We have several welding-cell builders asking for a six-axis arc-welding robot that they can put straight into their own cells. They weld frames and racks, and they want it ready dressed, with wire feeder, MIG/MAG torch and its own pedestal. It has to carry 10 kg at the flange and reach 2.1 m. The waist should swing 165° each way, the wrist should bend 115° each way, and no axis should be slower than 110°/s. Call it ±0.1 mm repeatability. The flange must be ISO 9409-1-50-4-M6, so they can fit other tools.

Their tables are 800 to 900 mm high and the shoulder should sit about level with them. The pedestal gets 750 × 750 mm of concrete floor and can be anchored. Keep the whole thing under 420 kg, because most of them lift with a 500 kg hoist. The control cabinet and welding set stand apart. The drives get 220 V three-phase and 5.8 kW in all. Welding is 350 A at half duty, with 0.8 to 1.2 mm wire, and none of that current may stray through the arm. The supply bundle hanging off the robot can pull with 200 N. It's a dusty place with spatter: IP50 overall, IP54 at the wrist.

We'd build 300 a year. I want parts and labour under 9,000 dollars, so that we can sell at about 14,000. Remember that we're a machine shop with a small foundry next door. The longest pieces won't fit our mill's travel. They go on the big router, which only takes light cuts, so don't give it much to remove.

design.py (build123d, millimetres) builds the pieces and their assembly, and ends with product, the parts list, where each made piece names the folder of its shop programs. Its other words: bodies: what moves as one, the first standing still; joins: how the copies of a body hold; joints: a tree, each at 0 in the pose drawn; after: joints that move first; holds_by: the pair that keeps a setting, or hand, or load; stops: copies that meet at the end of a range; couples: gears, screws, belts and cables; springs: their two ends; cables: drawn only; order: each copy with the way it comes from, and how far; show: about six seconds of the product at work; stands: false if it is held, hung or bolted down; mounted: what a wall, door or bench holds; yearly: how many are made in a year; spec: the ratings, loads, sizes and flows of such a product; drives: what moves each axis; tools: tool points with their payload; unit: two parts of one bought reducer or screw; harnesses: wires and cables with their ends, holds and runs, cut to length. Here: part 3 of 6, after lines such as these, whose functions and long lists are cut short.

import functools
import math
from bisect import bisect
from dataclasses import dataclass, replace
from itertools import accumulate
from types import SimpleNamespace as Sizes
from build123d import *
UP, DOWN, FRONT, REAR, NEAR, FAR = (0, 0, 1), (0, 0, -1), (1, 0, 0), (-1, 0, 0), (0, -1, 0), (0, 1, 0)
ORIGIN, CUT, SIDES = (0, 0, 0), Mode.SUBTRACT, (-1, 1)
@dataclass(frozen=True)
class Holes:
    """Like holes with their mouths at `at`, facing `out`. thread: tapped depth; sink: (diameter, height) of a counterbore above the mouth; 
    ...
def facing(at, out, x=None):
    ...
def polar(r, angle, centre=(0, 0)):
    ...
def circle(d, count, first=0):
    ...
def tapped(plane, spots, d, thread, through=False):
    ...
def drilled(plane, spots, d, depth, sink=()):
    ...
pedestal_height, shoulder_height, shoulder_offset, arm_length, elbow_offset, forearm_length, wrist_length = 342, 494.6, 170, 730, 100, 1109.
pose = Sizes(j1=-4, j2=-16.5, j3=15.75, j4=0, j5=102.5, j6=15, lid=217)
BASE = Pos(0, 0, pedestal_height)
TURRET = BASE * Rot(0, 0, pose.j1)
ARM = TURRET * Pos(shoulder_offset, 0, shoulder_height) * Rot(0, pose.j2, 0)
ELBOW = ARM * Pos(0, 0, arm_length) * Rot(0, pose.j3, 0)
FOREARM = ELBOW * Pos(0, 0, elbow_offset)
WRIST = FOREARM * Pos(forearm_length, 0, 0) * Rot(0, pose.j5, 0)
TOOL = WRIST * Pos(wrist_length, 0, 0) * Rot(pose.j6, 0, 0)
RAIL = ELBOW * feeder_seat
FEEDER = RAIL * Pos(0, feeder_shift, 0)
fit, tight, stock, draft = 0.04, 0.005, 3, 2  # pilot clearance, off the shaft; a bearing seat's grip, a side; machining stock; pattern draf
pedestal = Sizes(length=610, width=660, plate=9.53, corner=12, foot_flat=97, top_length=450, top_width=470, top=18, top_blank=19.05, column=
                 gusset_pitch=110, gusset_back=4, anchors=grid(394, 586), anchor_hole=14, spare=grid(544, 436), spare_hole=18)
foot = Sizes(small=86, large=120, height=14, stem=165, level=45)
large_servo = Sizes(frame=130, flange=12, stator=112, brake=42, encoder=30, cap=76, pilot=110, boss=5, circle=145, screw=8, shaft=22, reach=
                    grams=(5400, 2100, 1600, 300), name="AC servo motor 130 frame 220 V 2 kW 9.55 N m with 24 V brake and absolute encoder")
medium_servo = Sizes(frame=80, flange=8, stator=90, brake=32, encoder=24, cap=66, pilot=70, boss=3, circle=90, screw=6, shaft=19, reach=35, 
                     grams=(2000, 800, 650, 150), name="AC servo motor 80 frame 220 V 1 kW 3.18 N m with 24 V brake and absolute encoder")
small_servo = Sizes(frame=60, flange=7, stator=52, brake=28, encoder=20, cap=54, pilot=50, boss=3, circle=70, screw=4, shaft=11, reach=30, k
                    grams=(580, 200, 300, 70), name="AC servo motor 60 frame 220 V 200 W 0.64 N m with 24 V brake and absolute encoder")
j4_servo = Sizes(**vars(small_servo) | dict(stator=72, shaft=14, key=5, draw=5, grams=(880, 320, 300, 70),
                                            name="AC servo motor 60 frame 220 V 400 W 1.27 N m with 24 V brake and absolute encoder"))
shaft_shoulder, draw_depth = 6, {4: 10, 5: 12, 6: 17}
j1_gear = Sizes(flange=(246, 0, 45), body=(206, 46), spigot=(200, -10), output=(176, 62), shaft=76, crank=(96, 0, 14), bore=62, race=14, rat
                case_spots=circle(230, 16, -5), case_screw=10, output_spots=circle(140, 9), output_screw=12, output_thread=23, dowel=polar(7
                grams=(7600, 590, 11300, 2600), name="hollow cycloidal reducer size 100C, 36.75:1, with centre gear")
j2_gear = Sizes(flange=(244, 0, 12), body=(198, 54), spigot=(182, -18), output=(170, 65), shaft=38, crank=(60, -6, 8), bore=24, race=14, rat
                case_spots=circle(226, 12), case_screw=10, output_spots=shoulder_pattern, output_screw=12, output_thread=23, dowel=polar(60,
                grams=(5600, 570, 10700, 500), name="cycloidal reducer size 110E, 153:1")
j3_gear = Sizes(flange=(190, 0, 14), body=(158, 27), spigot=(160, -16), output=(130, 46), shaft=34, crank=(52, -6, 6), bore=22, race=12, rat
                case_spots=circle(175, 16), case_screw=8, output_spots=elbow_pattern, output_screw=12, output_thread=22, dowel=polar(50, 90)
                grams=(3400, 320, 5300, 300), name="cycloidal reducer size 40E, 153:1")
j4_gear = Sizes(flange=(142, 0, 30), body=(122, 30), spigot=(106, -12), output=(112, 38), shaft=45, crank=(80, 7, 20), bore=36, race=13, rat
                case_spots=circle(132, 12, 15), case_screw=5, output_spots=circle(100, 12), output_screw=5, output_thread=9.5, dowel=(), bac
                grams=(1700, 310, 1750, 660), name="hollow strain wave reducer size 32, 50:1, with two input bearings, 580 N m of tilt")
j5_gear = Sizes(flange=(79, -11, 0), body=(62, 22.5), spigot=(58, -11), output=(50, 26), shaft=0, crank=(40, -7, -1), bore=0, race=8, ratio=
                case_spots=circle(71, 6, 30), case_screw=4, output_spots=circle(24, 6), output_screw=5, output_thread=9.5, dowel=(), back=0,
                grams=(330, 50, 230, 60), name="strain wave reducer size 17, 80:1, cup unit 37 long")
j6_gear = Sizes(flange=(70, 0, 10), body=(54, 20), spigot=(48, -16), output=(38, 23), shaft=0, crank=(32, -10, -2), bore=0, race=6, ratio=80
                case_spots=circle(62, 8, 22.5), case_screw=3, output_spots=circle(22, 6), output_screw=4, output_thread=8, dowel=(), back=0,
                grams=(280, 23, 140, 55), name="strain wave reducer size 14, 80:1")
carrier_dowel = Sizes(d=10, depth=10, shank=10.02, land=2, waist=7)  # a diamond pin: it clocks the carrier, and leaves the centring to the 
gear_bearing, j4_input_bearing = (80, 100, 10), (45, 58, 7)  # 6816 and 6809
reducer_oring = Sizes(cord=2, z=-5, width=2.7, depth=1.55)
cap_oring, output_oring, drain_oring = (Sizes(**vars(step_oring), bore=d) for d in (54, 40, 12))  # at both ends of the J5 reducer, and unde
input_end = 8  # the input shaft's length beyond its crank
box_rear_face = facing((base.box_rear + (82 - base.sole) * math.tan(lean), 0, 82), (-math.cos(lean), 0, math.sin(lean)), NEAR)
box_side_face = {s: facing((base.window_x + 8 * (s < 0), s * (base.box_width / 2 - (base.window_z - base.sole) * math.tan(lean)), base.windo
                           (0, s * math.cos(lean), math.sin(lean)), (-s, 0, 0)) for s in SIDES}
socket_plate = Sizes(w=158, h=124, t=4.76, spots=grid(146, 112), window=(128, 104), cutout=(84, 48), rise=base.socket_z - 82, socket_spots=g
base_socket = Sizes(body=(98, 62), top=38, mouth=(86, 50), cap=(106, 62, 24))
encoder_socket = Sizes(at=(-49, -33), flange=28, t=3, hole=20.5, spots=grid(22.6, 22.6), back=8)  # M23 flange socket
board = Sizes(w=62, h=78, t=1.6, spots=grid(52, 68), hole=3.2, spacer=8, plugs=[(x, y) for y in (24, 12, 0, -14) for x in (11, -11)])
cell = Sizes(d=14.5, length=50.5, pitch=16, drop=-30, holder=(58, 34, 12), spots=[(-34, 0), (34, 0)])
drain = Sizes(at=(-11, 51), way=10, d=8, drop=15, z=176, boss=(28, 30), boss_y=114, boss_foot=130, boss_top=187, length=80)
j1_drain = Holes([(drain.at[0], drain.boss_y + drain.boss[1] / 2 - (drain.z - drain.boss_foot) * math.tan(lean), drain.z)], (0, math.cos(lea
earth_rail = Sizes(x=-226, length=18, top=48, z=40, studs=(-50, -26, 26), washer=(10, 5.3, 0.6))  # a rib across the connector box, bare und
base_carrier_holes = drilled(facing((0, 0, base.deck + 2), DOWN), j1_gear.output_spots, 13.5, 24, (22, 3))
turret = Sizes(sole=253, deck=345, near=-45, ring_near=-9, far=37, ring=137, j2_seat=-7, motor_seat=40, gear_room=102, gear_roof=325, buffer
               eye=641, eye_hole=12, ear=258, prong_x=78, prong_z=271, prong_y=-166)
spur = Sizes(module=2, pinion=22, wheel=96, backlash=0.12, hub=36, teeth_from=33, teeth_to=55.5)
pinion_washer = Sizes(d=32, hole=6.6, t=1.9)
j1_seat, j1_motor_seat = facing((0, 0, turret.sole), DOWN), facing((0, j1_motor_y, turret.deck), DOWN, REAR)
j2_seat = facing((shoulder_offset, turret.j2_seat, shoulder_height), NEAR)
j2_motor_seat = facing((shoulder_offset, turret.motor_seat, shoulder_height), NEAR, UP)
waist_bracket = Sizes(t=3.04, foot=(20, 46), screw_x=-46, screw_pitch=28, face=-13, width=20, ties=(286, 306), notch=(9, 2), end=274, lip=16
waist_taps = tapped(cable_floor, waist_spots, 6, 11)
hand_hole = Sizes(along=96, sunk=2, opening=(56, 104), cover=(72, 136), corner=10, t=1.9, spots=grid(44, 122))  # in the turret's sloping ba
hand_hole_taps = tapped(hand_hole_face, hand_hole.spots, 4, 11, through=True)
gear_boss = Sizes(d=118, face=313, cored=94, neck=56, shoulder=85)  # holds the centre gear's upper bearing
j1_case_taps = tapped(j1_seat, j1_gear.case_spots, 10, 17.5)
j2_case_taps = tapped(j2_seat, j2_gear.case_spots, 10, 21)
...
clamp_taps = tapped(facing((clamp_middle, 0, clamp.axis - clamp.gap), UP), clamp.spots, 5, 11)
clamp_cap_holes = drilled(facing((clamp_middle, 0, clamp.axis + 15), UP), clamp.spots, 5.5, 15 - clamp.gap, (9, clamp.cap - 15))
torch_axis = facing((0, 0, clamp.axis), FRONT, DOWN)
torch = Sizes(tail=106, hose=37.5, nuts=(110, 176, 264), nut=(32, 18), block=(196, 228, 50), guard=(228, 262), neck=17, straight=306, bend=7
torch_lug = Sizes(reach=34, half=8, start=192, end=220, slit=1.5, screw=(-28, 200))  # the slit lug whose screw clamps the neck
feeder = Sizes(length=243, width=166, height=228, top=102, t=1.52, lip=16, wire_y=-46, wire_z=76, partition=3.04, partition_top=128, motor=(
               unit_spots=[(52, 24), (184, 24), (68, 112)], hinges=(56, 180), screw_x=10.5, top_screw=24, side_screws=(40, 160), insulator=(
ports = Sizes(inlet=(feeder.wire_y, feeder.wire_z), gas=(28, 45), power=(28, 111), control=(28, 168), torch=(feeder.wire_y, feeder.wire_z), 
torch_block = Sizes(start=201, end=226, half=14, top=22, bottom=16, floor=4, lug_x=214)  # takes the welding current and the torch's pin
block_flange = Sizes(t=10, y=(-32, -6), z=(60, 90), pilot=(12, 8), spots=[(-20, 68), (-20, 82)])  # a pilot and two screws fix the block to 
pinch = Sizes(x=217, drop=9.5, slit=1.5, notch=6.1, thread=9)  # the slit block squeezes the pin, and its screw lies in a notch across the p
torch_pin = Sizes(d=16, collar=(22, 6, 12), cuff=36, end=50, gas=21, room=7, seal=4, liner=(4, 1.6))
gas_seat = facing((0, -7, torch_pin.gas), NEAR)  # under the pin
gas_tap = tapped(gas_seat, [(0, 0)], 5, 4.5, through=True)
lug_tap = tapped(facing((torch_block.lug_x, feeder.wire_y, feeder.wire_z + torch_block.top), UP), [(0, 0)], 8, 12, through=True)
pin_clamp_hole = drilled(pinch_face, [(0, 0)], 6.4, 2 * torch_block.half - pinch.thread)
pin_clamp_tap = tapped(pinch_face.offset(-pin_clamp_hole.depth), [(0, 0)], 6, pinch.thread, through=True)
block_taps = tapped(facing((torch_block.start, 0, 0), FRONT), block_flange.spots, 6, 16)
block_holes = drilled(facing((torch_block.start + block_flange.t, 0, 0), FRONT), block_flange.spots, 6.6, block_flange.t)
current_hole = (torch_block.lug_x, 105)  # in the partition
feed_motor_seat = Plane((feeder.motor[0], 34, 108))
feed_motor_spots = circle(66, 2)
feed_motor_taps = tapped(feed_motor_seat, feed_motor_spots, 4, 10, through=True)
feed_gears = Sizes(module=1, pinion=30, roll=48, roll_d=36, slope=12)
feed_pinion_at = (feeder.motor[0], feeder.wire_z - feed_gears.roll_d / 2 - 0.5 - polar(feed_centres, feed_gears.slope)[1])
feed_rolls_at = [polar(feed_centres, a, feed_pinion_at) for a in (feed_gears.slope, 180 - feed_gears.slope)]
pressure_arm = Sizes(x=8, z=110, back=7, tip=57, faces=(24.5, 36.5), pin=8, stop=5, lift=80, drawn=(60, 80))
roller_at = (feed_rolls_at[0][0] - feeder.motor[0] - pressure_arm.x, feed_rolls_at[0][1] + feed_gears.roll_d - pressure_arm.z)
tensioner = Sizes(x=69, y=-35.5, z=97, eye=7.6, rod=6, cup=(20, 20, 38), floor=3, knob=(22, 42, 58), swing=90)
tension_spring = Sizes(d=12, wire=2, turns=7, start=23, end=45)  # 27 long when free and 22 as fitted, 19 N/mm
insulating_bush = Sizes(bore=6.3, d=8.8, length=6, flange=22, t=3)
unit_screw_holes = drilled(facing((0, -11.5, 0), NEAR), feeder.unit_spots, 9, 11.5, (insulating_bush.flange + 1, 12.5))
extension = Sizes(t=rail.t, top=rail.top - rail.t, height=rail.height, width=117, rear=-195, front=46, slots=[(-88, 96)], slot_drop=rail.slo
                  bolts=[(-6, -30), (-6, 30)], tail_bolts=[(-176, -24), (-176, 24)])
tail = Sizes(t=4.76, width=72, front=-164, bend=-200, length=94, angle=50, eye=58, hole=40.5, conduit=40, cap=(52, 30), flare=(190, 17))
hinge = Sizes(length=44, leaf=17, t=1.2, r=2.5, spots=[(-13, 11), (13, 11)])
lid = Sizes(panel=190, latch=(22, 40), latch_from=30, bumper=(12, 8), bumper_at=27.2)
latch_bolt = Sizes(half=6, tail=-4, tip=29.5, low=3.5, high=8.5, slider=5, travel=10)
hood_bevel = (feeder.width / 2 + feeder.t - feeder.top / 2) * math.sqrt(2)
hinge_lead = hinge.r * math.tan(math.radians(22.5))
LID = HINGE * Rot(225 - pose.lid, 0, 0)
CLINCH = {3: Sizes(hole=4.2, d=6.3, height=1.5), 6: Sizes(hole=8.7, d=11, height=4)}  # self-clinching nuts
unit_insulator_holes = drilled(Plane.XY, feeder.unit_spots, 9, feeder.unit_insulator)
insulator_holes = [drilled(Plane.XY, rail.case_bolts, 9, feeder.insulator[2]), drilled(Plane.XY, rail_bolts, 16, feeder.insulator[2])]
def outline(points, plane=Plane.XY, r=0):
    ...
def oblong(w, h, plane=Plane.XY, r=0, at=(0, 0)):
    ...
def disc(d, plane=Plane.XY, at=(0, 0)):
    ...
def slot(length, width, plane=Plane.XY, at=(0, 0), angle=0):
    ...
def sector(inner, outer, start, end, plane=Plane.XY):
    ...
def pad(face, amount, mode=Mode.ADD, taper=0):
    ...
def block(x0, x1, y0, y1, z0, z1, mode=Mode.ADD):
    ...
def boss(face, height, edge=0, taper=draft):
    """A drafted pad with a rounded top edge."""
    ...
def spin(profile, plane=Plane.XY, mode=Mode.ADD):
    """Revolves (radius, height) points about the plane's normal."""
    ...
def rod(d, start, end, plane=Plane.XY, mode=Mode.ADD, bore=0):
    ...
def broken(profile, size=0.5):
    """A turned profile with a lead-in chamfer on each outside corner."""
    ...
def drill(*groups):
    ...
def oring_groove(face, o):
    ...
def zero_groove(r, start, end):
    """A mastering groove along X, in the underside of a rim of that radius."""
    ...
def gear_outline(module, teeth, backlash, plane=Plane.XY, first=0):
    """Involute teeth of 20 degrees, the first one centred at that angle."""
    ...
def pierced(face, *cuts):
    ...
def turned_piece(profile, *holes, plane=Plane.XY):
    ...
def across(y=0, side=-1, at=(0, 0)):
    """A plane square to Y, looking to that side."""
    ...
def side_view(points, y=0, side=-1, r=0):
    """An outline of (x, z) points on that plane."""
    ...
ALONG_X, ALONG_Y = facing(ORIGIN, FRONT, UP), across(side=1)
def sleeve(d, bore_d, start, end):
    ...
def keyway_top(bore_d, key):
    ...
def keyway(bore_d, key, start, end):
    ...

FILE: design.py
def pulley_radius(p):
    return p.teeth * belt.pitch / math.tau - belt.line


def pulley_profile(p):
    r = pulley_radius(p)
    if p.cup:
        foot = [(p.bore / 2, p.cup[1]), (p.cup[0] / 2, p.cup[1]), (p.cup[0] / 2, p.start), (r + pulley.flange, p.start)]
    else:
        foot = [(p.bore / 2, p.start), (p.nose / 2, p.start), (p.nose / 2, p.start + 0.6), (p.hub / 2, p.start + 0.6), (p.hub / 2, pulley.flange_from), (r + pulley.flange, pulley.flange_from)]
    return [*foot, (r + pulley.flange, pulley.teeth_from), (r, pulley.teeth_from), (r, pulley.end), (p.bore / 2, pulley.end)]


def pulley_tap(p):
    return tapped(facing((0, p.hub / 2, pulley.screw_z), FAR), [(0, 0)], 3, (p.hub - p.bore) / 2 + 1, through=True)


def groove_side(p, off=0):
    """One side of the groove on +x, or a path that far off it: the root's middle, both ends of the flank, and where the tip radius meets the rim."""
    g, r = belt_groove, pulley_radius(p)
    centre, along, normal = Vector(r - g.depth + g.root, 0), Vector(polar(1, g.flank)), Vector(polar(1, g.flank + 90))
    beside = centre + normal * (g.root + g.tip)
    tip = beside + along * (math.sqrt((r - g.tip) ** 2 - beside.dot(normal) ** 2) - beside.dot(along))
    points = centre - Vector(g.root - off, 0), centre + normal * (g.root - off), tip - normal * (g.tip + off), tip.normalized() * (r + off)
    return [(q.X, q.Y) for q in points]


def groove_section(p):
    with BuildSketch() as sketch:
        with BuildLine():
            for side in SIDES:
                root, foot, head, rim = ((x, side * y) for x, y in groove_side(p))
                RadiusArc(root, foot, side * belt_groove.root)
                Line(foot, head)
                RadiusArc(head, rim, -side * belt_groove.tip)
                Polyline(rim, (rim[0] + 1, rim[1]), (rim[0] + 1, 0))
        make_face()
    return sketch.face()


def toothed_pulley(p):
    groove = groove_section(p)
    with BuildPart() as part:
        spin(broken(pulley_profile(p), 0.3))
        with BuildSketch(Plane.XY.offset(pulley.teeth_from)):
            with PolarLocations(0, p.teeth):
                add(groove)
        extrude(amount=pulley.end - pulley.teeth_from, mode=CUT)
        keyway(p.bore, p.key, 0, pulley.end)
        if not p.cup:
            drill(pulley_tap(p))
    return part.part


def make_motor_pulley():
    return toothed_pulley(motor_pulley)


def make_j4_motor_pulley():
    return toothed_pulley(j4_motor_pulley)


def make_j4_pulley():
    return toothed_pulley(j4_pulley)


def make_j5_pulley():
    return toothed_pulley(j5_pulley)


def stop_bar_plan():
    s = stop_bar
    with BuildSketch() as sketch:
        with BuildLine():
            for r in (s.r - s.width / 2, s.r + s.width / 2):
                CenterArc((0, 0), r, s.start, s.end - s.start)
            Line(polar(s.r - s.width / 2, s.end), polar(s.r + s.width / 2, s.end))
            CenterArc(polar(s.r, s.start), s.width / 2, s.start, -180)
        make_face()
    return sketch.face()


def make_j2_stop_bar():
    with BuildPart() as part:
        extrude(stop_bar_plan(), stop_bar.t, dir=UP)
        drill(stop_holes, stop_end_tap, stop_bar_dowel_holes)
    return part.part


def make_j2_buffer():
    with BuildPart() as part:
        pad(oblong(*stop_bar.buffer[:2], r=4), stop_bar.buffer[2])
        drill(j2_buffer_hole)
    return part.part


def saddle_plan():
    half, side = [(saddle.length / 2, 0), (saddle.length / 2, -saddle.foot), (saddle.back / 2, -saddle.height)], across(-saddle.width / 2)
    return pierced(outline(half + [(-x, z) for x, z in half[::-1]], side, 2), slot(2 * conduit, conduit, side, angle=90))


def make_conduit_saddle():
    with BuildPart() as part:
        pad(saddle_plan(), -saddle.width)
        drill(saddle_taps)
    return part.part


def make_feeder_insulator():
    with BuildPart() as part:
        pad(oblong(*feeder.insulator[:2], r=6, at=(feeder.length / 2, 0)), -feeder.insulator[2])
        drill(*insulator_holes)
    return part.part


def unit_insulator_plan():
    f = feeder
    return pierced(oblong(162, 114, r=5, at=(118, 68)), slot(200, f.motor_hole, at=(f.motor[0], f.motor[1] + 100 - f.motor_hole / 2), angle=90))


def make_unit_insulator():
    with BuildPart() as part:
        extrude(unit_insulator_plan(), feeder.unit_insulator, dir=DOWN)
        drill(unit_insulator_holes)
    return part.part


def insulating_bush_profile():
    b = insulating_bush
    return [(b.bore / 2, -b.length), (b.d / 2, -b.length), (b.d / 2, 0), (b.flange / 2, 0), (b.flange / 2, b.t), (b.bore / 2, b.t)]


def make_insulating_bush():
    with BuildPart() as part:
        spin(broken(insulating_bush_profile(), 0.3))
    return part.part


def ring_steps():
    g = ring_lugs
    plans = [sector(g.r, g.r + 3 * g.corner, turn + g.half, turn + 90 - g.half, Plane.XY.offset(g.step)) for turn in range(g.first, 360, 90)]
    return [plan.fillet_2d(g.corner, plan.vertices()) for plan in plans]


def make_elbow_ring():
    with BuildPart() as part:
        spin(broken(elbow_ring))
        extrude(ring_steps(), elbow_ring[-1][1], dir=UP, mode=CUT)
        drill(elbow_ring_holes)
    return part.part


def make_j4_collar():
    with BuildPart() as part:
        spin(broken(collar), ALONG_X)
        drill(collar_holes, collar_dowel_hole)
        zero_groove(*collar_groove)
    return part.part


def make_forearm_flange():
    with BuildPart() as part:
        spin(broken(forearm_flange), ALONG_X)
        drill(forearm_flange_holes, forearm_flange_taps, forearm_flange_dowel_hole)
        zero_groove(*flange_groove)
    return part.part


def make_trunnion():
    return turned_piece(trunnion, trunnion_holes, trunnion_plug_tap, *trunnion_pin_holes)


def make_j5_input_cap():
    with BuildPart() as part:
        spin(broken(j5_cap))
        oring_groove(j5_cap_face, cap_oring)
        drill(j5_cap_holes)
    return part.part


def make_j6_input_carrier():
    return turned_piece(j6_carrier, j6_carrier_holes)


def key_seat(key):
    return facing((key.floor, 0, key.z), FRONT, UP)


def wrist_shaft(s, *holes):
    with BuildPart() as part:
        spin(broken(s.profile, 0.3))
        if s.key:
            pad(slot(s.key.length, s.key.w, key_seat(s.key)), s.key.w, CUT)
        for r, z in s.flats:
            block(r, r + 1, -4, 4, z - 3, z + 3, CUT)
        if holes:
            drill(*holes)
    return part.part


def make_bevel_shaft():
    return wrist_shaft(bevel_shaft)


def make_j5_input_shaft():
    return wrist_shaft(j5_shaft, j5_shaft_tap)


def make_j6_input_shaft():
    return wrist_shaft(j6_shaft)


def make_tool_flange():
    return turned_piece(tool_flange, tool_flange_taps, tool_flange_holes, tool_flange_dowel)


def make_torch_adapter():
    return turned_piece(adapter, adapter_holes, adapter_taps, adapter_dowel, adapter_dowel_holes)


def torch_bracket_plan():
    b = bracket
    face = outline([(b.top, b.heel), (b.top + b.t, b.heel), (b.top + b.t, b.knee - b.t), (b.end, b.knee - b.t), (b.end, b.knee), (b.top, b.knee)], Plane.XZ)
    for corner, r in (((b.top, 0, b.knee), b.bend), ((b.top + b.t, 0, b.knee - b.t), 10)):
        face = face.fillet_2d(r, [face.vertices().sort_by_distance(corner)[0]])
    return face


def make_torch_bracket():
    with BuildPart() as part:
        extrude(torch_bracket_plan(), bracket.width / 2, both=True)
        drill(bracket_holes, bracket_leg_holes, bracket_dowel_holes, bracket_leg_dowel_holes)
    return part.part


def clamp_plan(low, high):
    face = oblong(bracket.width, high - low, Plane.YZ.offset(clamp.start), 2, (0, (low + high) / 2))
    return pierced(face, disc(clamp.bore, torch_axis.offset(clamp.start)))


def make_torch_clamp():
    with BuildPart() as part:
        pad(clamp_plan(bracket.knee, clamp.axis - clamp.gap), clamp.end - clamp.start)
        drill(clamp_foot_taps, clamp_taps, clamp_dowel_holes, torch_key_hole)
    return part.part


def make_clamp_cap():
    with BuildPart() as part:
        pad(clamp_plan(clamp.axis + clamp.gap, clamp.axis + clamp.cap), clamp.end - clamp.start)
        drill(clamp_cap_holes)
    return part.part


# Bought: servo motors

def servo_section(s, z):
    reliefs = [slot(60, 1.5 * s.screw + 5, at=polar(s.circle / 2 + 27.5 - 0.75 * s.screw, a), angle=a) for a in range(45, 360, 90)]
    return Plane.XY.offset(z) * pierced(oblong(s.frame, s.frame), *reliefs)


def servo_sockets(s):
    """The mouths of the power and the encoder socket, which face -x."""
    return [(-9, (s.frame + s.socket) / 2, z + s.socket) for z in (-s.stator, 1 - s.stator - s.brake)]


def servo_stator(s):
    with BuildPart() as part:
        pad(oblong(s.frame, s.frame, r=s.frame / 16), -s.flange)
        pad(servo_section(s, -s.flange), s.flange - s.stator)
        spin(broken([(0, 0), ((s.pilot - fit) / 2, 0), ((s.pilot - fit) / 2, s.boss), (0, s.boss)]))
        x, _, z = servo_sockets(s)[0]
        block(x, -x, s.frame / 2, s.frame / 2 + s.socket, z - 0.7 * s.socket, z + 0.7 * s.socket)
        rod(s.frame / 2 + 1, 7 - s.stator, 1 - s.flange, mode=CUT)
        rod(s.shaft + 5.1, -s.stator, s.boss, mode=CUT)
        drill(drilled(Plane.XY, circle(s.circle, 4, 45), s.screw * 1.125, s.flange))
    return part.part


def servo_rotor(s):
    with BuildPart() as part:
        rod(s.shaft + 5, -s.stator - s.brake - 8, shaft_shoulder)
        rod(s.frame / 2, 7.2 - s.stator, 0.8 - s.flange)
        rod(s.frame * 0.6, -s.stator - 10, -s.stator - 6)  # brake disc
        spin(broken([(0, 0), ((s.shaft - fit / 2) / 2, 0), ((s.shaft - fit / 2) / 2, s.reach), (0, s.reach)]))
        block(0, keyway_top(s.shaft, s.key) - 0.2, (fit - s.key) / 2, (s.key - fit) / 2, shaft_shoulder + 4, s.reach - 2)
        rod(s.draw, s.reach - draw_depth[s.draw], s.reach, mode=CUT)
    return part.part


def servo_brake(s):
    with BuildPart() as part:
        pad(servo_section(s, -s.stator), -s.brake)
        rod(s.shaft + 7, -s.stator - s.brake, -s.stator, mode=CUT)
        rod(s.frame * 0.6 + 2, -s.stator - 10.3, -s.stator - 5.7, mode=CUT)
    return part.part


def servo_encoder(s):
    back = -s.stator - s.brake
    with BuildPart() as part:
        spin([(0, back), (s.cap / 2, back), (s.cap / 2 - 1, back - s.encoder + 3), (s.cap / 2 - 4, back - s.encoder), (0, back - s.encoder)])
        x, _, z = servo_sockets(s)[1]
        block(x, -x, s.cap / 2 - 4, s.frame / 2 + s.socket, back - 8, back)
        block(x, -x, s.frame / 2, s.frame / 2 + s.socket, back, z + 0.7 * s.socket)
        rod(s.cap - 14, back - s.encoder + 4, back, mode=CUT)
    return part.part


# Bought: reducers

def race_span(g):
    return g.body[1] - 2 - g.race, g.body[1] - 2


def input_bearing_levels(g):
    """Where the two input bearings of a hollow unit stand: one in its rear cover, one in its output."""
    return g.spigot[1] + 1, g.crank[2] + 1


def reducer_case(g):
    with BuildPart() as part:
        rod(*g.flange)
        for d, end in (g.body, g.spigot):
            spin(broken([(0, 0), ((d - fit) / 2, 0), ((d - fit) / 2, end), (0, end)]))
        rod(g.output[0] + 1, g.spigot[1] + g.back, g.body[1], mode=CUT)
        rod(g.output[0] + g.race * 0.7, *race_span(g), mode=CUT)
        if "cycloidal" in g.name:
            o = reducer_oring
            rod(g.spigot[0] + 1, o.z - o.width / 2, o.z + o.width / 2, mode=CUT, bore=g.spigot[0] - 2 * o.depth)
        if g.back:
            level = input_bearing_levels(g)[0]
            rod(g.shaft + 1, g.spigot[1], g.body[1], mode=CUT)
            rod(j4_input_bearing[1], level, level + j4_input_bearing[2], mode=CUT)
        drill(drilled(Plane.XY.offset(g.flange[2]), g.case_spots, g.case_screw * 1.1, g.flange[2] - g.flange[1]))
    return part.part


def reducer_bearing(g):
    return sleeve(g.output[0] + g.race * 0.7, g.output[0] - g.race * 0.7, *race_span(g))


def output_taps(g):
    return tapped(Plane.XY.offset(g.output[1]), g.output_spots, g.output_screw, g.output_thread)


def reducer_output(g):
    rear = g.spigot[1] + max(g.back + 1, 3)
    with BuildPart() as part:
        spin(broken([(g.bore / 2, rear), (g.output[0] / 2 - fit / 2, rear), (g.output[0] / 2 - fit / 2, g.output[1]), (g.bore / 2, g.output[1])]))
        start, end = race_span(g)
        rod(g.output[0] + 1, start - 0.05, end + 0.05, mode=CUT, bore=g.output[0] - g.race * 0.7 - 0.1)
        if g.hub:  # an open cup
            rod(g.crank[0] + 0.1, g.spigot[1], g.crank[2] + 0.5, mode=CUT)
            rod(g.hub[0] + 1, g.hub[1], g.hub[2] + 0.5, mode=CUT)
        else:
            rod(g.shaft + 0.1, g.spigot[1], g.crank[2] + input_end + 0.5, mode=CUT)
            rod(g.crank[0] + 0.1, g.crank[1] - 0.2, g.crank[2] + 0.2, mode=CUT)
        if g.back:
            level = input_bearing_levels(g)[1]
            rod(j4_input_bearing[1], level, level + j4_input_bearing[2], mode=CUT)
        drill(replace(output_taps(g), depth=g.output_thread, through=True))
        if g.dowel:
            drill(drilled(Plane.XY.offset(g.output[1]), [g.dowel], carrier_dowel.d, carrier_dowel.depth + 1))
    return part.part


def make_j1_carrier():
    with BuildPart() as part:
        add(reducer_output(j1_gear))
        rod(drain.way, j1_gear.spigot[1], j1_gear.output[1], Plane((drain.at[0], -drain.at[1], 0)), CUT)
    return part.part


def input_shaft(g, start, bore_d=0):
    rod(g.shaft, start, g.crank[2] + input_end, bore=bore_d)
    rod(*g.crank, bore=bore_d)


def make_j1_centre_gear():
    with BuildPart() as part:
        start = turret.sole - turret.deck + spur.teeth_from + 2
        pad(gear_outline(spur.module, spur.wheel, spur.backlash, Plane.XY.offset(start)), spur.teeth_to - spur.teeth_from - 4)
        input_shaft(j1_gear, start)
        shoulder, seat = turret.sole - gear_boss.face, gear_bearing[0] / 2 + tight
        end = shoulder - gear_bearing[2]
        spin(broken([(0, start), (gear_boss.shoulder / 2, start), (gear_boss.shoulder / 2, shoulder), (seat, shoulder), (seat, end), (0, end)]))
        rod(j1_gear.bore + 2, end, 40, mode=CUT)
    return part.part


def keyed_input(g, s, gap):
    """An input gear that sits on the motor's shaft; gap: from the reducer's seat to the motor's face."""
    with BuildPart() as part:
        input_shaft(g, shaft_shoulder - gap, 6.6)
        rod(s.shaft, -gap, s.reach + 1 - gap, mode=CUT)
        keyway(s.shaft, s.key, -gap, s.reach - gap)
    return part.part


j4_pulley_seat = facing((j4_motor_seat.origin.X + 2 * belt.start + belt.width, 0, 0), REAR, UP)
j5_pulley_seat, j6_pulley_seat = (facing((forearm_length, s * forearm.plate_seat, 0), (0, s, 0)) for s in (1, -1))


def belted_input(g, p, gap):
    with BuildPart() as part:
        input_shaft(g, -gap - p.start, g.bore)
        rod(p.bore - fit / 2, -gap - pulley.end, 0, bore=g.bore)
        block(p.bore / 2 - 1, keyway_top(p.bore, p.key) - 0.2, (fit - p.key) / 2, (p.key - fit) / 2, 2 - gap - pulley.end, -gap - p.start - 2)
    return part.part


def wave_generator_tap(g):
    d, start, end, bore_d = g.hub
    return tapped(facing((d / 2, 0, (start + end) / 2), FRONT), [(0, 0)], 3, (d - bore_d) / 2 + 1, through=True)


def wave_generator(g):
    with BuildPart() as part:
        rod(*g.crank, bore=g.hub[3])
        rod(*g.hub[:3], bore=g.hub[3])
        drill(wave_generator_tap(g))
    return part.part


def make_mitre_gear():
    """The cone's apex is the origin."""
    m, r = mitre.module, mitre.module * mitre.teeth / 2
    toe = 1 - mitre.face / (r * math.sqrt(2))
    heel = lambda h: (r + h * math.sqrt(0.5), r - h * math.sqrt(0.5))
    flank = [(-1.5 * m, 0.86 * m), (-0.6 * m, 0.8 * m), (0, 0.7 * m), (m, 0.24 * m)]
    tooth = [Vector(heel(h)[0], s * w, heel(h)[1]) for s in SIDES for h, w in flank[::-s]]
    root = heel(-1.25 * m)
    with BuildPart() as part:
        spin([(mitre.bore / 2, root[1] * toe), (root[0] * toe, root[1] * toe), root, (root[0] - 0.5, root[1] + 1.6), (mitre.hub / 2, root[1] + 1.6), (mitre.hub / 2, mitre.back), (mitre.bore / 2, mitre.back)])
        with PolarLocations(0, mitre.teeth):
            add(Solid.make_loft([Wire.make_polygon([p * k for p in tooth]) for k in (toe + 0.002, 0.998)]))
        rod(4, 0, mitre.hub, facing((0, 0, mitre.screw_z), FRONT), CUT)
    return part.part


def timing_belt(driven, centres):
    """From the motor pulley at the origin to the driven one along +x."""
    def band(grow):
        a, b = pulley_radius(motor_pulley) + grow, pulley_radius(driven) + grow
        turn = 90 + math.degrees(math.asin((b - a) / centres))
        small, large = [polar(a, s * turn) for s in SIDES], [polar(b, s * turn, (centres, 0)) for s in SIDES]
        return Plane.XY.offset(belt.start) * Face(Wire([Edge.make_line(small[0], large[0]), Edge.make_three_point_arc(large[0], (centres + b, 0), large[1]),
                                                        Edge.make_line(large[1], small[1]), Edge.make_three_point_arc(small[1], (-a, 0), small[0])]))
    with BuildPart() as part:
        pad(band(belt.back), belt.width)
        pad(band(0.03), belt.width, CUT)
    return part.part


# Bought: fasteners, sealed bearings, seals and fittings

CAP_HEADS = {3: (5.5, 2.5), 4: (7, 3), 5: (8.5, 4), 6: (10, 5), 8: (13, 6), 10: (16, 8), 12: (18, 10)}
BUTTON_HEADS = {3: (5.7, 2), 4: (7.6, 2.5), 6: (10.5, 4), 8: (14, 5), 10: (17.5, 6)}
FLAT_HEADS = {5: (11.2, 3)}
NUTS = {"ISO4032 M6": (6, 10, 5.2), "ISO4032 M12": (12, 18, 10.8), "ISO4035 M16": (16, 24, 8), "ISO4032 M20": (20, 30, 18), "gland nut M40": (40, 46, 5)}


def hexagon(flats, plane=Plane.XY):
    return outline(circle(flats / math.cos(math.pi / 6), 6), plane)


@functools.cache
def screw(standard, d, length):
    with BuildPart() as part:
        shank = [(0, -length), (0.38 * d, -length), (d / 2, 0.12 * d - length), (d / 2, 0)]
        if standard == "ISO4762":
            (head, key), top = CAP_HEADS[d], d
            spin([*shank, (head / 2, 0), (head / 2, 0.9 * d), (head / 2 - 0.1 * d, d), (0, d)])
        elif standard == "ISO7380":
            (head, key), top = BUTTON_HEADS[d], 0.55 * d
            spin([*shank, (head / 2, 0), (head / 2, 0.08 * d), (0.4 * head, 0.34 * d), (0.23 * head, top), (0, top)])
        elif standard == "ISO10642":
            (head, key), top = FLAT_HEADS[d], 0
            spin([*shank[:-1], (d / 2, (d - head) / 2), (head / 2, 0), (0, 0)])
        else:
            key, top = d / 2, 0
            spin([*shank, (0, 0)])
        pad(hexagon(key, Plane.XY.offset(top)), -0.45 * d, CUT)
    return part.part


@functools.cache
def nut(name):
    d, flats, height = NUTS[name]
    with BuildPart() as part:
        pad(hexagon(flats), height)
        rod(d, 0, height, mode=CUT)
    return part.part


def clinch_nut(d):
    c = CLINCH[d]
    with BuildPart() as part:
        spin([(d / 2, -0.9), (c.hole / 2, -0.9), (c.hole / 2, 0), (c.d / 2, 0), (c.d / 2, c.height), (d / 2, c.height)])
    return part.part


def make_lock_nut():
    with BuildPart() as part:
        add(nut("ISO4032 M6"))
        spin([(3, 5.2), (4.7, 5.2), (4, 7), (3, 7)])
    return part.part


def bearing_ring(sizes, outer):
    d, outside, width = sizes
    groove, track, land = (d + share * (outside - d) for share in (0.18, 0.32, 0.7))
    with BuildPart() as part:
        if outer:
            rod(outside, 0, width, bore=land)
            rod(land, 0.3, width - 0.3, bore=track + 0.4)
            rod(land, 0.3 * width, 0.7 * width, bore=groove + fit)
        else:
            rod(track, 0, width, bore=d)
            rod(land, 0.3 * width - fit, 0.7 * width + fit, mode=CUT, bore=groove)
    return part.part


@functools.cache
def dowel(d, length):
    with BuildPart() as part:
        spin(broken([(0, 0), (d / 2, 0), (d / 2, length), (0, length)], d / 10))
    return part.part


@functools.cache
def diamond_pin(length):
    """A round shank, and a head that bears on two lands along y."""
    p, r = carrier_dowel, (carrier_dowel.d - fit) / 2
    apex = math.sqrt(r ** 2 - (p.land / 2) ** 2) * p.waist / (p.waist - p.land)
    with BuildPart() as part:
        add(dowel(2 * r, length))
        pad(outline([(p.waist / 2, 0), (0, apex), (-p.waist / 2, 0), (0, -apex)]), length, Mode.INTERSECT)
        spin([(0, 0), (p.shank / 2 - 1, 0), (p.shank / 2, 1), (p.shank / 2, p.depth), (0, p.depth)])
    return part.part


def washer(d, bore_d, t):
    return sleeve(d, bore_d, 0, t)


def make_toothed_washer():
    d, bore_d, t = earth_rail.washer
    with BuildPart() as part:
        with BuildSketch():
            Circle(d / 2)
            Circle(bore_d / 2, mode=CUT)
            with PolarLocations(d / 2, 8):
                Rectangle(2.6, 1.4, mode=CUT)
        extrude(amount=t)
    return part.part


def grommet(bore_d, hole, sheet):
    """In a sheet that lies under z = 0."""
    with BuildPart() as part:
        rod(hole, -sheet, 0, bore=bore_d)
        for start in (0, -sheet - 2):
            rod(hole + 4, start, start + 2, bore=bore_d)
    return part.part


def lip_seal(d, outside, width):
    with BuildPart() as part:
        spin([(outside / 2, 0), (outside / 2, width), (d / 2 + 1.5, width), (d / 2, 2), (d / 2 + 1, 0.5), (d / 2 + 2.5, 2), (d / 2 + 3, width - 2), (outside / 2 - 2, width - 2), (outside / 2 - 2, 0)])
    return part.part


def oring_bore(g):
    return g.spigot[0] - 2 * reducer_oring.cord


def oring(g):
    with BuildPart() as part:
        Torus(g.spigot[0] / 2 - reducer_oring.depth / 2, reducer_oring.cord / 2)
    return part.part


def face_oring(bore_d, o):
    with BuildPart() as part:
        Torus((bore_d + o.cord) / 2, o.cord / 2)
    return part.part


def levelling_foot(d):
    """Upside down, with its hollow pad on top."""
    with BuildPart() as part:
        spin([(0, -foot.stem), (9, -foot.stem), (10, 1 - foot.stem), (10, 0), (18, 0), (d / 2, foot.height - 4), (d / 2, foot.height), (0.36 * d, foot.height), (15, 5), (10, 5), (9, 10), (0, 11)])
        if d == foot.large:
            rod(11, 0, foot.height, Plane((*polar(0.4 * d, 110), 0)), CUT)
    return part.part


def gland(thread, flats, length, bore_d, grip):
    with BuildPart() as part:
        pad(hexagon(flats), 6)
        spin([(0, -10), (thread / 2, -10), (thread / 2, 8), (flats / 2, 8), (flats / 2, length - 5), (flats / 2 - 3, length), (0, length)])
        rod(bore_d, -10, length, mode=CUT)
        rod(grip, 9, length, mode=CUT)
    return part.part


def make_sleeve_gland():
    """One half."""
    g, r = sleeve_gland, gland_tap.d / 2
    (flange, seat), (neck, collar_top) = g.flange, g.neck
    with BuildPart() as part:
        revolve(outline([(g.bore / 2, -g.thread), (r, -g.thread), (r, 0), (flange / 2, 0), (flange / 2, seat - 1), (flange / 2 - 1, seat), (neck / 2, seat), (neck / 2, collar_top), (g.d / 2, collar_top),
                         (g.d / 2, g.length - 5), (g.d / 2 - 3, g.length), (conduit / 2, g.length), (conduit / 2, collar_top), (g.bore / 2, collar_top)], Plane.XZ), Axis.Z, 180)
        block(-g.d, g.d, g.flats / 2, g.d, collar_top, g.length, CUT)
    return part.part


def make_gland_insert():
    g = motor_gland
    with BuildPart() as part:
        add(grommet(g.grip, g.hole, g.t))
        block(-g.slit / 2, g.slit / 2, 0, g.hole, -2 * g.t, g.t, CUT)
    return part.part


def make_bend_guard():
    """A bell mouth on the gland's cap, which keeps the hanging bundle from kinking."""
    (radius, angle), (cap_d, length) = tail.flare, tail.cap
    with BuildPart() as part:
        spin([(cap_d / 2, 12), (cap_d / 2 + 3, 12), (cap_d / 2 + 3, length), (tail.conduit / 2 + 2, length + 12), (tail.conduit / 2 + 2, length), (cap_d / 2, length)])
        revolve(sector(radius - 3, radius, 180 - angle, 180, across(at=(tail.conduit / 2 + radius, length))), Axis.Z)
    return part.part


def make_base_socket():
    with BuildPart() as part:
        pad(oblong(122, 68, r=5), 5)
        add(boss(oblong(*base_socket.body, Plane.XY.offset(5), 7), base_socket.top - 5, 2, 1))
        pad(oblong(*base_socket.mouth, Plane.XY.offset(24), 4), 20, CUT)
        pad(oblong(socket_plate.cutout[0] - 2, socket_plate.cutout[1] - 2, r=3), -12)
        for side in SIDES:  # locking lever
            block(side * 47, side * 51, -14, 14, 14, 36)
            block(side * 48, side * 51, -36, 0, 26, 36)
        block(-51, 51, -36, -31.5, 26, 40)
        drill(drilled(Plane.XY.offset(5), socket_plate.socket_spots, 4.5, 5))
    return part.part


def make_socket_cap():
    """Shuts the base socket until the cabinet's cable is plugged in."""
    w, h, height = base_socket.cap
    with BuildPart() as part:
        add(boss(oblong(w, h, r=7), height, 3, 1))
        pad(oblong(*(side + 0.1 for side in base_socket.mouth), r=4), -10)
        pad(oblong(*(side - 6 for side in base_socket.mouth), Plane.XY.offset(height - 3), 2), -2 * height, CUT)
    return part.part


def make_encoder_socket():
    s = encoder_socket
    with BuildPart() as part:
        pad(oblong(s.flange, s.flange, r=3), s.t)
        spin([(0, -s.back), (10, -s.back), (10, 9), (11.5, 9), (11.5, 21), (10, 21), (10, 10), (0, 10)])
        drill(drilled(Plane.XY.offset(s.t), s.spots, 3.2, s.t))
    return part.part


def make_board_spacer():
    with BuildPart() as part:
        pad(hexagon(5.5), -board.spacer)
        rod(3, 0, 3)
        rod(3, -board.spacer, -1.5, mode=CUT)
    return part.part

cell_seats = [facing((-cell.length / 2, s * cell.pitch / 2, 2 + cell.d / 2), FRONT) for s in SIDES]


def make_cell_holder():
    with BuildPart() as part:
        pad(oblong(*cell.holder[:2], r=2), cell.holder[2])
        pad(slot(2 * cell.spots[1][0] + 9, 9), 2)
        for seat in cell_seats:
            rod(cell.d, 0, cell.length, seat, CUT)
        drill(drilled(Plane.XY.offset(2), cell.spots, 3.4, 2))
    return part.part


def parallel_key(key):
    with BuildPart() as part:
        pad(slot(key.length - fit, key.w - fit), key.w)
    return part.part


# Bought: feeder and torch

def make_feed_unit():
    a, t, middle = pressure_arm, tensioner, feeder.motor[0]
    wire = facing((middle, feeder.wire_y, feeder.wire_z), FRONT)
    with BuildPart() as part:
        pad(side_view([(40, 14), (torch_block.start, 14), (torch_block.start, 100), (144, 114), (126, 124), (40, 122)], r=5), 24)
        rod(72, 0, 56, across(0, 1, feeder.motor))  # worm gearbox
        rod(44, -30, 0, feed_motor_seat)
        pad(slot(74, 44, feed_motor_seat), -10)
        drill(feed_motor_taps)
        for side, roll in zip((1, -1), feed_rolls_at):
            x = middle + side * t.x
            block(x - 7, x + 7 if side < 0 else torch_block.start, -55, -24, 36, t.z - t.eye / 2 - fit)  # wire guide post, with the tensioner's fork
            for cheek in SIDES:
                block(x + cheek * (t.eye / 2 + 0.1), x + cheek * 7, t.y - 5, t.y + 5, t.z - t.eye, t.z + 5)
            rod(3, -7, 7, facing((x, t.y, t.z), FRONT))
            rod(5, side * t.x, roll[0] - middle + side * 11, wire)
            rod(10, 24, 52.2, across(at=roll))
            spin([(0, 52.2), (10, 52.2), (10, 57), (8, 59), (0, 59)], across(at=roll))
            pivot = across(at=(middle + side * a.x, a.z))
            spin([(0, 24), (6, 24), (6, a.faces[0] - 0.1), (a.pin / 2, a.faces[0] - 0.1), (a.pin / 2, a.faces[1] + 0.1), (6, a.faces[1] + 0.1), (6, 39), (0, 39)], pivot)
        lift = math.radians(a.lift)
        rod(a.stop, 24, a.faces[1], across(at=(middle, a.z + (a.back + a.stop / 2 + fit / 2 - a.x * math.sin(lift)) / math.cos(lift))))  # the open arms lean on it
        block(middle - 10, middle + 10, -52, -24, feeder.wire_z - 6, feeder.wire_z + 8)
        rod(5, -27, 27, wire)
        rod(2, -middle, middle, wire, CUT)
        rod(block_flange.pilot[0], torch_block.start - middle - block_flange.pilot[1] - 1, torch_block.start - middle, wire, CUT)
        rod(10.1, -20, 24, across(at=feed_pinion_at), CUT)
        rod(20.2, -20.2, -11.8, across(at=feed_pinion_at), CUT)
        drill(unit_screw_holes, block_taps)
    return part.part


def make_pressure_arm(side):
    """Shut, about its pivot; side 1 is the front one."""
    a, (u, v) = pressure_arm, roller_at
    plane, thick = Plane.XY.offset(a.faces[0]), a.faces[1] - a.faces[0]
    with BuildPart() as part:
        pad(outline([(side * x, y) for x, y in ((0, a.back), (a.tip, a.back), (a.tip, 1), (u + 8, v - 4), (u - 6, v - 6), (0, -a.back))], plane), thick)
        pad(disc(2 * a.back, plane), thick)
        pad(disc(20, plane, (side * u, v)), thick)
        spin([(0, a.faces[1]), (5, a.faces[1]), (5, 52.2), (9, 52.2), (9, 56), (7, 58), (0, 58)], Plane((side * u, v, 0)))
        rod(a.pin + 0.1, *a.faces, mode=CUT)
    return part.part


def make_pressure_roller():
    return turned_piece([(5.05, pressure_arm.faces[1] + 0.2), (feed_gears.roll_d / 2, pressure_arm.faces[1] + 0.2), (feed_gears.roll_d / 2, 52), (5.05, 52)])


def make_tension_rod():
    """Upright, about its pivot, with the knob as it is set."""
    t, (d, start, end) = tensioner, tensioner.knob
    with BuildPart() as part:
        rod(t.eye, -t.eye / 2, t.eye / 2, ALONG_X)
        spin([(0, 0), (t.eye / 2 - fit, 0), (t.eye / 2 - fit, t.cup[1]), (t.rod / 2, t.cup[1]), (t.rod / 2, tension_spring.end), (8, tension_spring.end), (8, start), (d / 2, start),
              (d / 2, end - 3), (d / 2 - 3, end), (0, end)])
        for spot in circle(d + 2, 8):
            rod(4, start + 4, end, Plane((*spot, 0)), CUT)
        rod(3.1, -t.eye, t.eye, ALONG_X, CUT)
    return part.part


def make_tension_cup():
    t, (d, start, end) = tensioner, tensioner.cup
    with BuildPart() as part:
        rod(d, start, end, bore=t.rod + 0.1)
        rod(d - 4, start + t.floor, end, mode=CUT)
    return part.part


def make_tension_spring():
    s = tension_spring
    height = s.end - s.start - s.wire
    with BuildPart() as part:
        with BuildLine():
            coil = Helix(height / s.turns, height, s.d / 2, (0, 0, s.start + s.wire / 2))
        sweep(disc(s.wire, Plane(coil @ 0, z_dir=coil % 0)), coil, is_frenet=True)
    return part.part


def make_feed_motor():
    with BuildPart() as part:
        spin([(0, 0), (24, 0), (28, 4), (28, 76), (29, 76), (29, 90), (26, 94), (10, 94), (9, 98), (0, 98)])
        pad(slot(74, 20), 4)
        drill(drilled(Plane.XY.offset(4), feed_motor_spots, 4.5, 4))
    return part.part


def make_feed_pinion():
    with BuildPart() as part:
        pad(gear_outline(feed_gears.module, feed_gears.pinion, 0.1, Plane.XY.offset(25)), 8)
        rod(10, -20, 25)
        rod(20, -20, -12)
        spin([(0, 33), (13, 33), (13, 44), (5, 45), (5, 49), (0, 49)])
    return part.part


def make_feed_roll():
    r, groove = feed_gears.roll_d / 2, -feeder.wire_y
    with BuildPart() as part:
        pad(gear_outline(feed_gears.module, feed_gears.roll, 0.1, Plane.XY.offset(24.2), 180 / feed_gears.roll), 8.8)
        spin([(0, 33), (r, 33), (r, groove - 0.6), (r - 0.8, groove), (r, groove + 0.6), (r, 52), (0, 52)])
        rod(10.1, 24, 52, mode=CUT)
    return part.part


def panel_fitting(head, length, bore_d=0, nose=0):
    """Goes through a wall from z = 0 and takes an M16 nut."""
    with BuildPart() as part:
        pad(hexagon(head), 6)
        spin([(0, -14), (8, -14), (8, 0), (head / 2 - 2, 6), (head / 2 - 2, length), (0, length)])
        if nose:
            rod(10, length, length + nose)
        if bore_d:
            rod(bore_d, -14, length + nose, mode=CUT)
    return part.part


def make_gas_valve():
    with BuildPart() as part:
        add(panel_fitting(24, 34))
        block(-13, 13, 8, 38, 8, 32)  # coil
        rod(4, -14, 34, mode=CUT)
    return part.part


def make_torch_socket():
    b, f, wire = torch_block, block_flange, facing((0, *ports.torch), FRONT)
    (y, z), floor = ports.torch, b.start + b.floor
    with BuildPart() as part:
        pad(oblong(2 * b.half, b.bottom + b.top, wire.offset(b.start), 2, (0, (b.top - b.bottom) / 2)), b.end - b.start)
        block(b.start, b.start + f.t, f.y[0] - 2, f.y[1], *f.z)
        spin(broken([(0, -f.pilot[1]), ((f.pilot[0] - fit) / 2, -f.pilot[1]), ((f.pilot[0] - fit) / 2, 1), (0, 1)]), wire.offset(b.start))
        rod(torch_pin.d, floor, b.end, wire, CUT)
        rod(2, b.start - f.pilot[1], b.end, wire, CUT)
        block(floor, b.end, y - pinch.slit / 2, y + pinch.slit / 2, z - b.bottom, z, CUT)
        block(floor, floor + pinch.slit, y - b.half, y, z - b.bottom, z + 6, CUT)  # frees the near jaw
        drill(lug_tap, pin_clamp_tap, block_holes)
        drill(pin_clamp_hole)
    return part.part


def make_gas_fitting():
    with BuildPart() as part:
        spin([(1.25, -3.5), (2.5, -3.5), (2.5, 0), (5, 0), (5, 17), (3, 17), (3, 3), (1.25, 3)])
    return part.part


pin_start = torch_block.start + torch_block.floor - feeder.length
liner_oring = Sizes(cord=1.5, groove=6.4, width=2)


def make_torch_plug():
    """The gas goes forward in the room round the liner, and an O-ring on the liner shuts that room toward the rolls."""
    p, o = torch_pin, liner_oring
    with BuildPart() as part:
        spin(broken([(0, pin_start), ((p.d - fit) / 2, pin_start), ((p.d - fit) / 2, p.end), (0, p.end)]))
        rod(*p.collar)
        pad(hexagon(22, Plane.XY.offset(p.cuff)), -8)
        rod(p.liner[0] + 0.1, pin_start, p.end, mode=CUT)
        rod(p.room, p.collar[2], p.end, mode=CUT)
        rod(o.groove, p.seal - o.width / 2, p.seal + o.width / 2, mode=CUT)
        rod(pinch.notch, -p.d, p.d, facing((0, -pinch.drop, pinch.x - feeder.length), FRONT), CUT)
        drill(replace(gas_tap, sink=(11, 2)))
    return part.part


def make_plug_cuff():
    p = torch_pin
    with BuildPart() as part:
        spin([((p.d - fit) / 2, p.cuff), (15, p.cuff), (21, p.end), (21, p.end + 30), (torch.hose / 2, p.end + 30), (torch.hose / 2, p.end), ((p.d - fit) / 2, p.end)])
    return part.part


def hinge_leaf(pinned):
    with BuildPart() as part:
        block(-hinge.length / 2, hinge.length / 2, hinge.r + 0.4, hinge.leaf, -hinge.r, hinge.t - hinge.r)
        for start in (-hinge.length / 2, 0):
            block(start + 0.1, start + hinge.length / 4 - 0.1, 0, hinge.leaf, -hinge.r, hinge.t - hinge.r)
            rod(2 * hinge.r - 0.1, start + 0.1, start + hinge.length / 4 - 0.1, ALONG_X)
        rod(2.3 if pinned else 2.4, -hinge.length / 2, hinge.length / 2, ALONG_X, Mode.ADD if pinned else CUT)
        drill(drilled(Plane.XY.offset(hinge.t - hinge.r), hinge.spots, 3.4, hinge.t))
    return part.part


def make_lid_latch():
    w, h = lid.latch
    with BuildPart() as part:
        pad(oblong(w + 6, h + 6, r=2), -2)
        pad(oblong(w - 0.2, h - 0.2), 13)
        for side in SIDES:
            pad(side_view([(side * (w / 2 - 0.1), feeder.t + 0.1), (side * (w / 2 + 0.5), feeder.t + 0.1), (side * (w / 2 - 0.1), 6)], 6), 12)
        for y in (-12, -4, 4):
            block(-7, 7, y - 2, y + 2, 10, 13, CUT)
        b = latch_bolt
        block(-b.half - 0.1, b.half + 0.1, b.tail - b.travel - 0.5, h, b.low - 0.1, b.high + 0.1, CUT)
        block(-b.half - 0.1, b.half + 0.1, -b.travel, b.slider, -2, b.low, CUT)
    return part.part


def make_latch_bolt():
    """Springs out behind the lip of the feeder's floor."""
    b = latch_bolt
    with BuildPart() as part:
        pad(outline([(b.tail, b.low), (0, b.low), (0, -2), (b.slider, -2), (b.slider, b.low), (b.tip, b.low), (b.tip, b.low + 0.5), (b.tip - 5, b.high), (b.tail, b.high)], Plane.YZ.offset(-b.half)), 2 * b.half)
    return part.part


def make_torch_body():
    g = torch_lug
    with BuildPart() as part:
        rod(clamp.bore, torch.tail, torch.nuts[2] + torch.nut[1])
        pad(hexagon(torch.block[2] - 6, Plane.XY.offset(torch.block[0])), torch.block[1] - torch.block[0])
        block(-g.reach, -18, -g.half, g.half, g.start, g.end)
        block(-g.reach, -clamp.bore / 2, -g.slit / 2, g.slit / 2, g.start, g.end, CUT)
        rod(6, -g.half, g.half + 2, across(at=g.screw), CUT)
        rod(11, g.half, g.half + 20, across(at=g.screw), CUT)
        rod(clamp.bore + 1, clamp.start - torch_sleeve.over, clamp.end + torch_sleeve.over, mode=CUT, bore=torch_sleeve.bore)
        rod(torch.bore, torch.tail, torch.straight, mode=CUT)
        rod(torch.neck, torch.nuts[2], torch.straight, mode=CUT)
    return part.part


def make_torch_sleeve():
    s = torch_sleeve
    with BuildPart() as part:
        rod(clamp.bore, clamp.start - s.over, clamp.end + s.over, Plane.XY.rotated((0, 0, 90)), bore=s.bore)
        rod(torch_key_hole.d + fit, -s.socket, 1, facing((clamp.bore / 2, 0, clamp_middle), FRONT), CUT)
    return part.part


def make_hose_cuff():
    with BuildPart() as part:
        spin([(clamp.bore / 2, 4), (17, 4), (21, 0), (21, -36), (torch.hose / 2, -36), (torch.hose / 2, 0), (clamp.bore / 2, 0)], Plane.XY.offset(torch.tail))
        head = facing((-21, 0, torch.tail - 10), REAR)  # the screw that locks the cuff
        spin([(0, -1), (3.5, -1), (3.5, 0.5), (2, 2), (0, 2)], head)
        pad(hexagon(2.5, head.offset(2)), -1.5, CUT)
    return part.part


def make_torch_nut():
    with BuildPart() as part:
        pad(hexagon(torch.nut[0]), torch.nut[1])
        spin(broken([(clamp.bore / 2, 0), (torch.nut[0] / 2 + 1.5, 0), (torch.nut[0] / 2 + 1.5, torch.nut[1]), (clamp.bore / 2, torch.nut[1])], 1), mode=Mode.INTERSECT)
    return part.part


def make_torch_guard():
    start, end = torch.guard
    with BuildPart() as part:
        ribs = [(r - k * 2.5, start + k * 11 + z) for k in range(3) for r, z in ((19, 0), (23, 2), (23, 7), (19, 9))]
        spin([(clamp.bore / 2, start), *ribs, (14, end), (clamp.bore / 2, end)])
    return part.part


neck_end = Pos(torch.bend, 0, torch.straight) * Rot(0, torch.angle, 0) * Pos(-torch.bend, 0, torch.run)


def make_torch_neck():
    with BuildPart() as part:
        rod(torch.neck, torch.nuts[2], torch.straight, bore=torch.bore)
        ring = pierced(disc(torch.neck, Plane.XY.offset(torch.straight)), disc(torch.bore, Plane.XY.offset(torch.straight)))
        revolve(ring, Axis((torch.bend, 0, torch.straight), FAR), torch.angle)
        rod(torch.neck, -torch.run, torch.seat, Plane(neck_end), bore=torch.bore)
    return part.part


def make_nozzle_seat():
    return turned_piece([(torch.neck / 2, 0), (11.5, 0), (11.5, torch.seat), (torch.neck / 2, torch.seat)])


def make_gas_nozzle():
    with BuildPart() as part:
        spin([(9, 0), (11, 0), (11, 36), (8.5, torch.nozzle), (7, torch.nozzle), (9, 36)])
    return part.part


def make_contact_tip():
    with BuildPart() as part:
        spin([(2.5, 0), (6.5, 0), (6.5, 30), (4, 34), (4, torch.nozzle - 8), (2, torch.nozzle - 1), (0.7, torch.nozzle - 1), (0.7, 28), (2.5, 26)])
        rod(2.5, -8, 8, across(at=(0, 16)), CUT)  # gas ports
    return part.part


# Where the screws go

@dataclass(frozen=True)
class Screws:
    body: str
    frame: Location
    holes: list
    d: int
    length: int
    lift: float = 0
    standard: str = "ISO4762"

    @property
    def places(self):
        groups = self.holes if isinstance(self.holes, list) else [self.holes]
        return [self.frame * facing(p, h.out).offset(self.lift).location for h in groups for p in h.at]


@dataclass(frozen=True)
class Dowels:
    """Pins that are pressed so deep into those holes of the copy `into`. pilot: the centre toward which a diamond pin's relieved side is turned."""
    body: str
    into: str
    frame: Location
    holes: Holes
    length: int
    sunk: float
    pilot: tuple = ()

    @property
    def places(self):
        return [self.frame * facing(p, self.holes.out, self.pilot and tuple(Vector(self.pilot) - Vector(p))).offset(-self.sunk).location for p in self.holes.at]


def seats(plane, spots=((0, 0),)):
    return drilled(plane, spots, 0, 0)


def at(frame, plane, offset=0):
    return frame * plane.offset(offset).location


def set_screw(body, frame, z, shaft, d=3, length=6, out=FAR):
    return Screws(body, frame, seats(facing((0, 0, z), out)), d, length, shaft + length, "ISO4026")


BUTTON = "ISO7380"
MOTORS = {1: at(TURRET, j1_motor_seat), 2: at(TURRET, j2_motor_seat), 3: at(ELBOW, j3_motor_seat), 4: at(ELBOW, j4_motor_seat),
          5: at(FOREARM, wrist_motor_seats[1]), 6: at(FOREARM, wrist_motor_seats[-1])}
REDUCERS = {1: at(TURRET, j1_seat), 2: at(TURRET, j2_seat), 3: at(ELBOW, j3_seat), 4: at(FOREARM, j4_seat), 5: at(FOREARM, j5_seat), 6: at(WRIST, j6_seat)}
OUTPUTS = {1: at(BASE, j1_seat), 2: at(ARM, across(turret.j2_seat)), 3: at(ARM, across(elbow.j3_seat, at=(0, arm_length))), 4: REDUCERS[4], 5: at(WRIST, across(forearm.cheek)),
           6: at(TOOL, tool_face, wrist.face - wrist_length)}
GEARS = dict(enumerate((j1_gear, j2_gear, j3_gear, j4_gear, j5_gear, j6_gear), 1))
SERVOS = {"Large": (large_servo, (1, 2)), "Medium": (medium_servo, (3,)), "J4": (j4_servo, (4,)), "Small": (small_servo, (5, 6))}
BEVEL, TRUNNION = at(FOREARM, across(at=(forearm_length, 0))), at(FOREARM, cheek_faces[-1])
J6_INPUT = at(WRIST, ALONG_X) * Rot(0, 0, 180 / mitre.teeth - pose.j5)
J5_INPUT, J6_CARRIER = at(FOREARM, across(0, 1, (forearm_length, 0))), at(WRIST, ALONG_X)
SHAFT_BEARINGS = [*(TRUNNION * Pos(0, 0, z) for z in (-10, 2)), *(J5_INPUT * Pos(0, 0, z) for z in j5_shaft.bearings), J6_CARRIER * Pos(0, 0, j6_shaft.bearings[0])]
NOSE_BEARING, GEAR_BEARING = J6_CARRIER * Pos(0, 0, j6_shaft.bearings[1]), TURRET * Pos(0, 0, gear_boss.face)
J1_STOP, J2_BUFFERS, J3_STOP = at(TURRET, j1_stop_face), [at(at(TURRET, stop_face), stop_end), at(TURRET, rear_stop_end)], at(ARM, j3_stop_face)
J4_PULLEY, J5_PULLEY, J6_PULLEY = (at(FOREARM, p) for p in (j4_pulley_seat, j5_pulley_seat, j6_pulley_seat))
SOCKET_PLATE, BOARD_COVER = at(BASE, box_rear_face), at(BASE, box_side_face[1])
BOARD = BOARD_COVER * Pos(0, 0, -board.spacer) * Rot(0, 180, 0)
CELLS = SOCKET_PLATE * Pos(0, cell.drop, 0) * Rot(0, 180, 0)
FLANGE, TORCH = at(TOOL, tool_face), at(TOOL, torch_axis)
FEEDER_ENDS = {1: at(FEEDER, Plane.YZ), -1: at(FEEDER, facing((feeder.length, 0, 0), REAR, NEAR))}
TURRET_GLAND, ELBOW_GLAND = at(TURRET, turret_gland_face, gland_plate.t), at(ELBOW, elbow_gland_face, gland_plate.t)
MOTOR_GLAND, ENCODER_SOCKET = at(TURRET, motor_gland_face, motor_gland.t), SOCKET_PLATE * Pos(*encoder_socket.at, socket_plate.t)
GUSSET = Pos(0, 0, 2 * pedestal.plate)


def port(spot, x, out):
    return at(FEEDER, facing((x, *spot), out))


TORCH_PORT = port(ports.torch, feeder.length, FRONT)
GAS_FITTING = at(TORCH_PORT, gas_seat)
CURRENT_GROMMET, HOSE_GROMMET = at(FEEDER, across(feeder.unit_insulator, at=current_hole)), port(ports.hose, feeder.length, FRONT)
FEED_SIDES = {"front": 1, "rear": -1}
PRESSURE_ARMS = [at(FEEDER, across(at=(feeder.motor[0] + s * pressure_arm.x, pressure_arm.z))) * Rot(0, 0, s * lift) for s, lift in zip(FEED_SIDES.values(), pressure_arm.drawn)]
PRESSURE_ROLLERS = [place * Pos(s * roller_at[0], roller_at[1]) for s, place in zip(FEED_SIDES.values(), PRESSURE_ARMS)]
TENSIONERS = [FEEDER * Pos(feeder.motor[0] + s * tensioner.x, tensioner.y, tensioner.z) * Rot(tensioner.swing, 0, 0) for s in FEED_SIDES.values()]
BUNDLE_GLAND = at(RAIL * Pos(tail.bend, 0, extension.top) * Rot(0, tail.angle, 0), facing((-tail.eye, 0, 0), DOWN))
LATCH = LID * Pos(feeder.length / 2, hinge_lead + hood_bevel, hinge.r) * Rot(45, 0, 0) * Pos(0, lid.panel - lid.latch_from)
# All screws are class 12.9 or, with button heads, 10.9, and go in with medium thread-locker, which also seals the plugs.
# Liquid locker cracks ABS: the screws of the wrist covers, the motor cap and the hatch have a nylon patch instead, and take 0.25 N m.
SCREWS = {
    "J1 case screw": Screws("turret", TURRET, j1_case_taps, 10, 60, j1_gear.flange[2]),
    "J1 carrier screw": Screws("base", BASE, base_carrier_holes, 12, 45),
    "J1 motor screw": Screws("turret", TURRET, j1_motor_taps, 8, 25, large_servo.flange),
    "J1 buffer screw": Screws("turret", J1_STOP, j1_buffer_tap, 10, 16, stop_pin.washer[2]),
    "J1 grease plug": Screws("turret", TURRET, j1_grease_ports, 8, 10),
    "J1 level plug": Screws("turret", TURRET, j1_level_port, 8, 10),
    "J1 drain plug": Screws("base", BASE, j1_drain, 10, 16),
    "Waist bracket screw": Screws("turret", TURRET, waist_taps, 6, 12, waist_bracket.t),
    "Turret cover screw": Screws("turret", TURRET, hand_hole_taps, 4, 10, hand_hole.t, BUTTON),
    "Motor gland screw": Screws("turret", TURRET, motor_gland_taps, 4, 12, motor_gland.t),
    "Pinion screw": Screws("J1 rotor", MOTORS[1], seats(Plane.XY), 6, 16, spur.teeth_to + pinion_washer.t, BUTTON),
    "J2 case screw": Screws("turret", TURRET, j2_case_taps, 10, 30, j2_gear.flange[2]),
    "J2 motor screw": Screws("turret", TURRET, j2_motor_taps, 8, 25, large_servo.flange),
    "J2 draw screw": Screws("J2 rotor", REDUCERS[2], seats(Plane.XY), 6, 20, j2_gear.crank[2] + input_end),
    "J2 grease plug": Screws("turret", TURRET, j2_grease_ports, 8, 10),
    "J2 carrier screw": Screws("upper arm", ARM, arm_bolt_holes[0], 12, 45),
    "Stop bar screw": Screws("turret", at(TURRET, stop_face), stop_holes, 8, 25),
    "Front buffer screw": Screws("turret", J2_BUFFERS[0], j2_buffer_hole, 6, 20),
    "Rear buffer screw": Screws("turret", J2_BUFFERS[1], j2_buffer_hole, 6, 20),
    "Arm grease plug": Screws("upper arm", ARM, arm_grease_ports, 8, 10),
    "Lower saddle screw": Screws("upper arm", ARM, arm_saddle_holes[0], 6, 25),
    "Upper saddle screw": Screws("upper arm", ARM, arm_saddle_holes[1], 6, 25),
    "J3 carrier screw": Screws("upper arm", ARM, arm_bolt_holes[1], 12, 35),
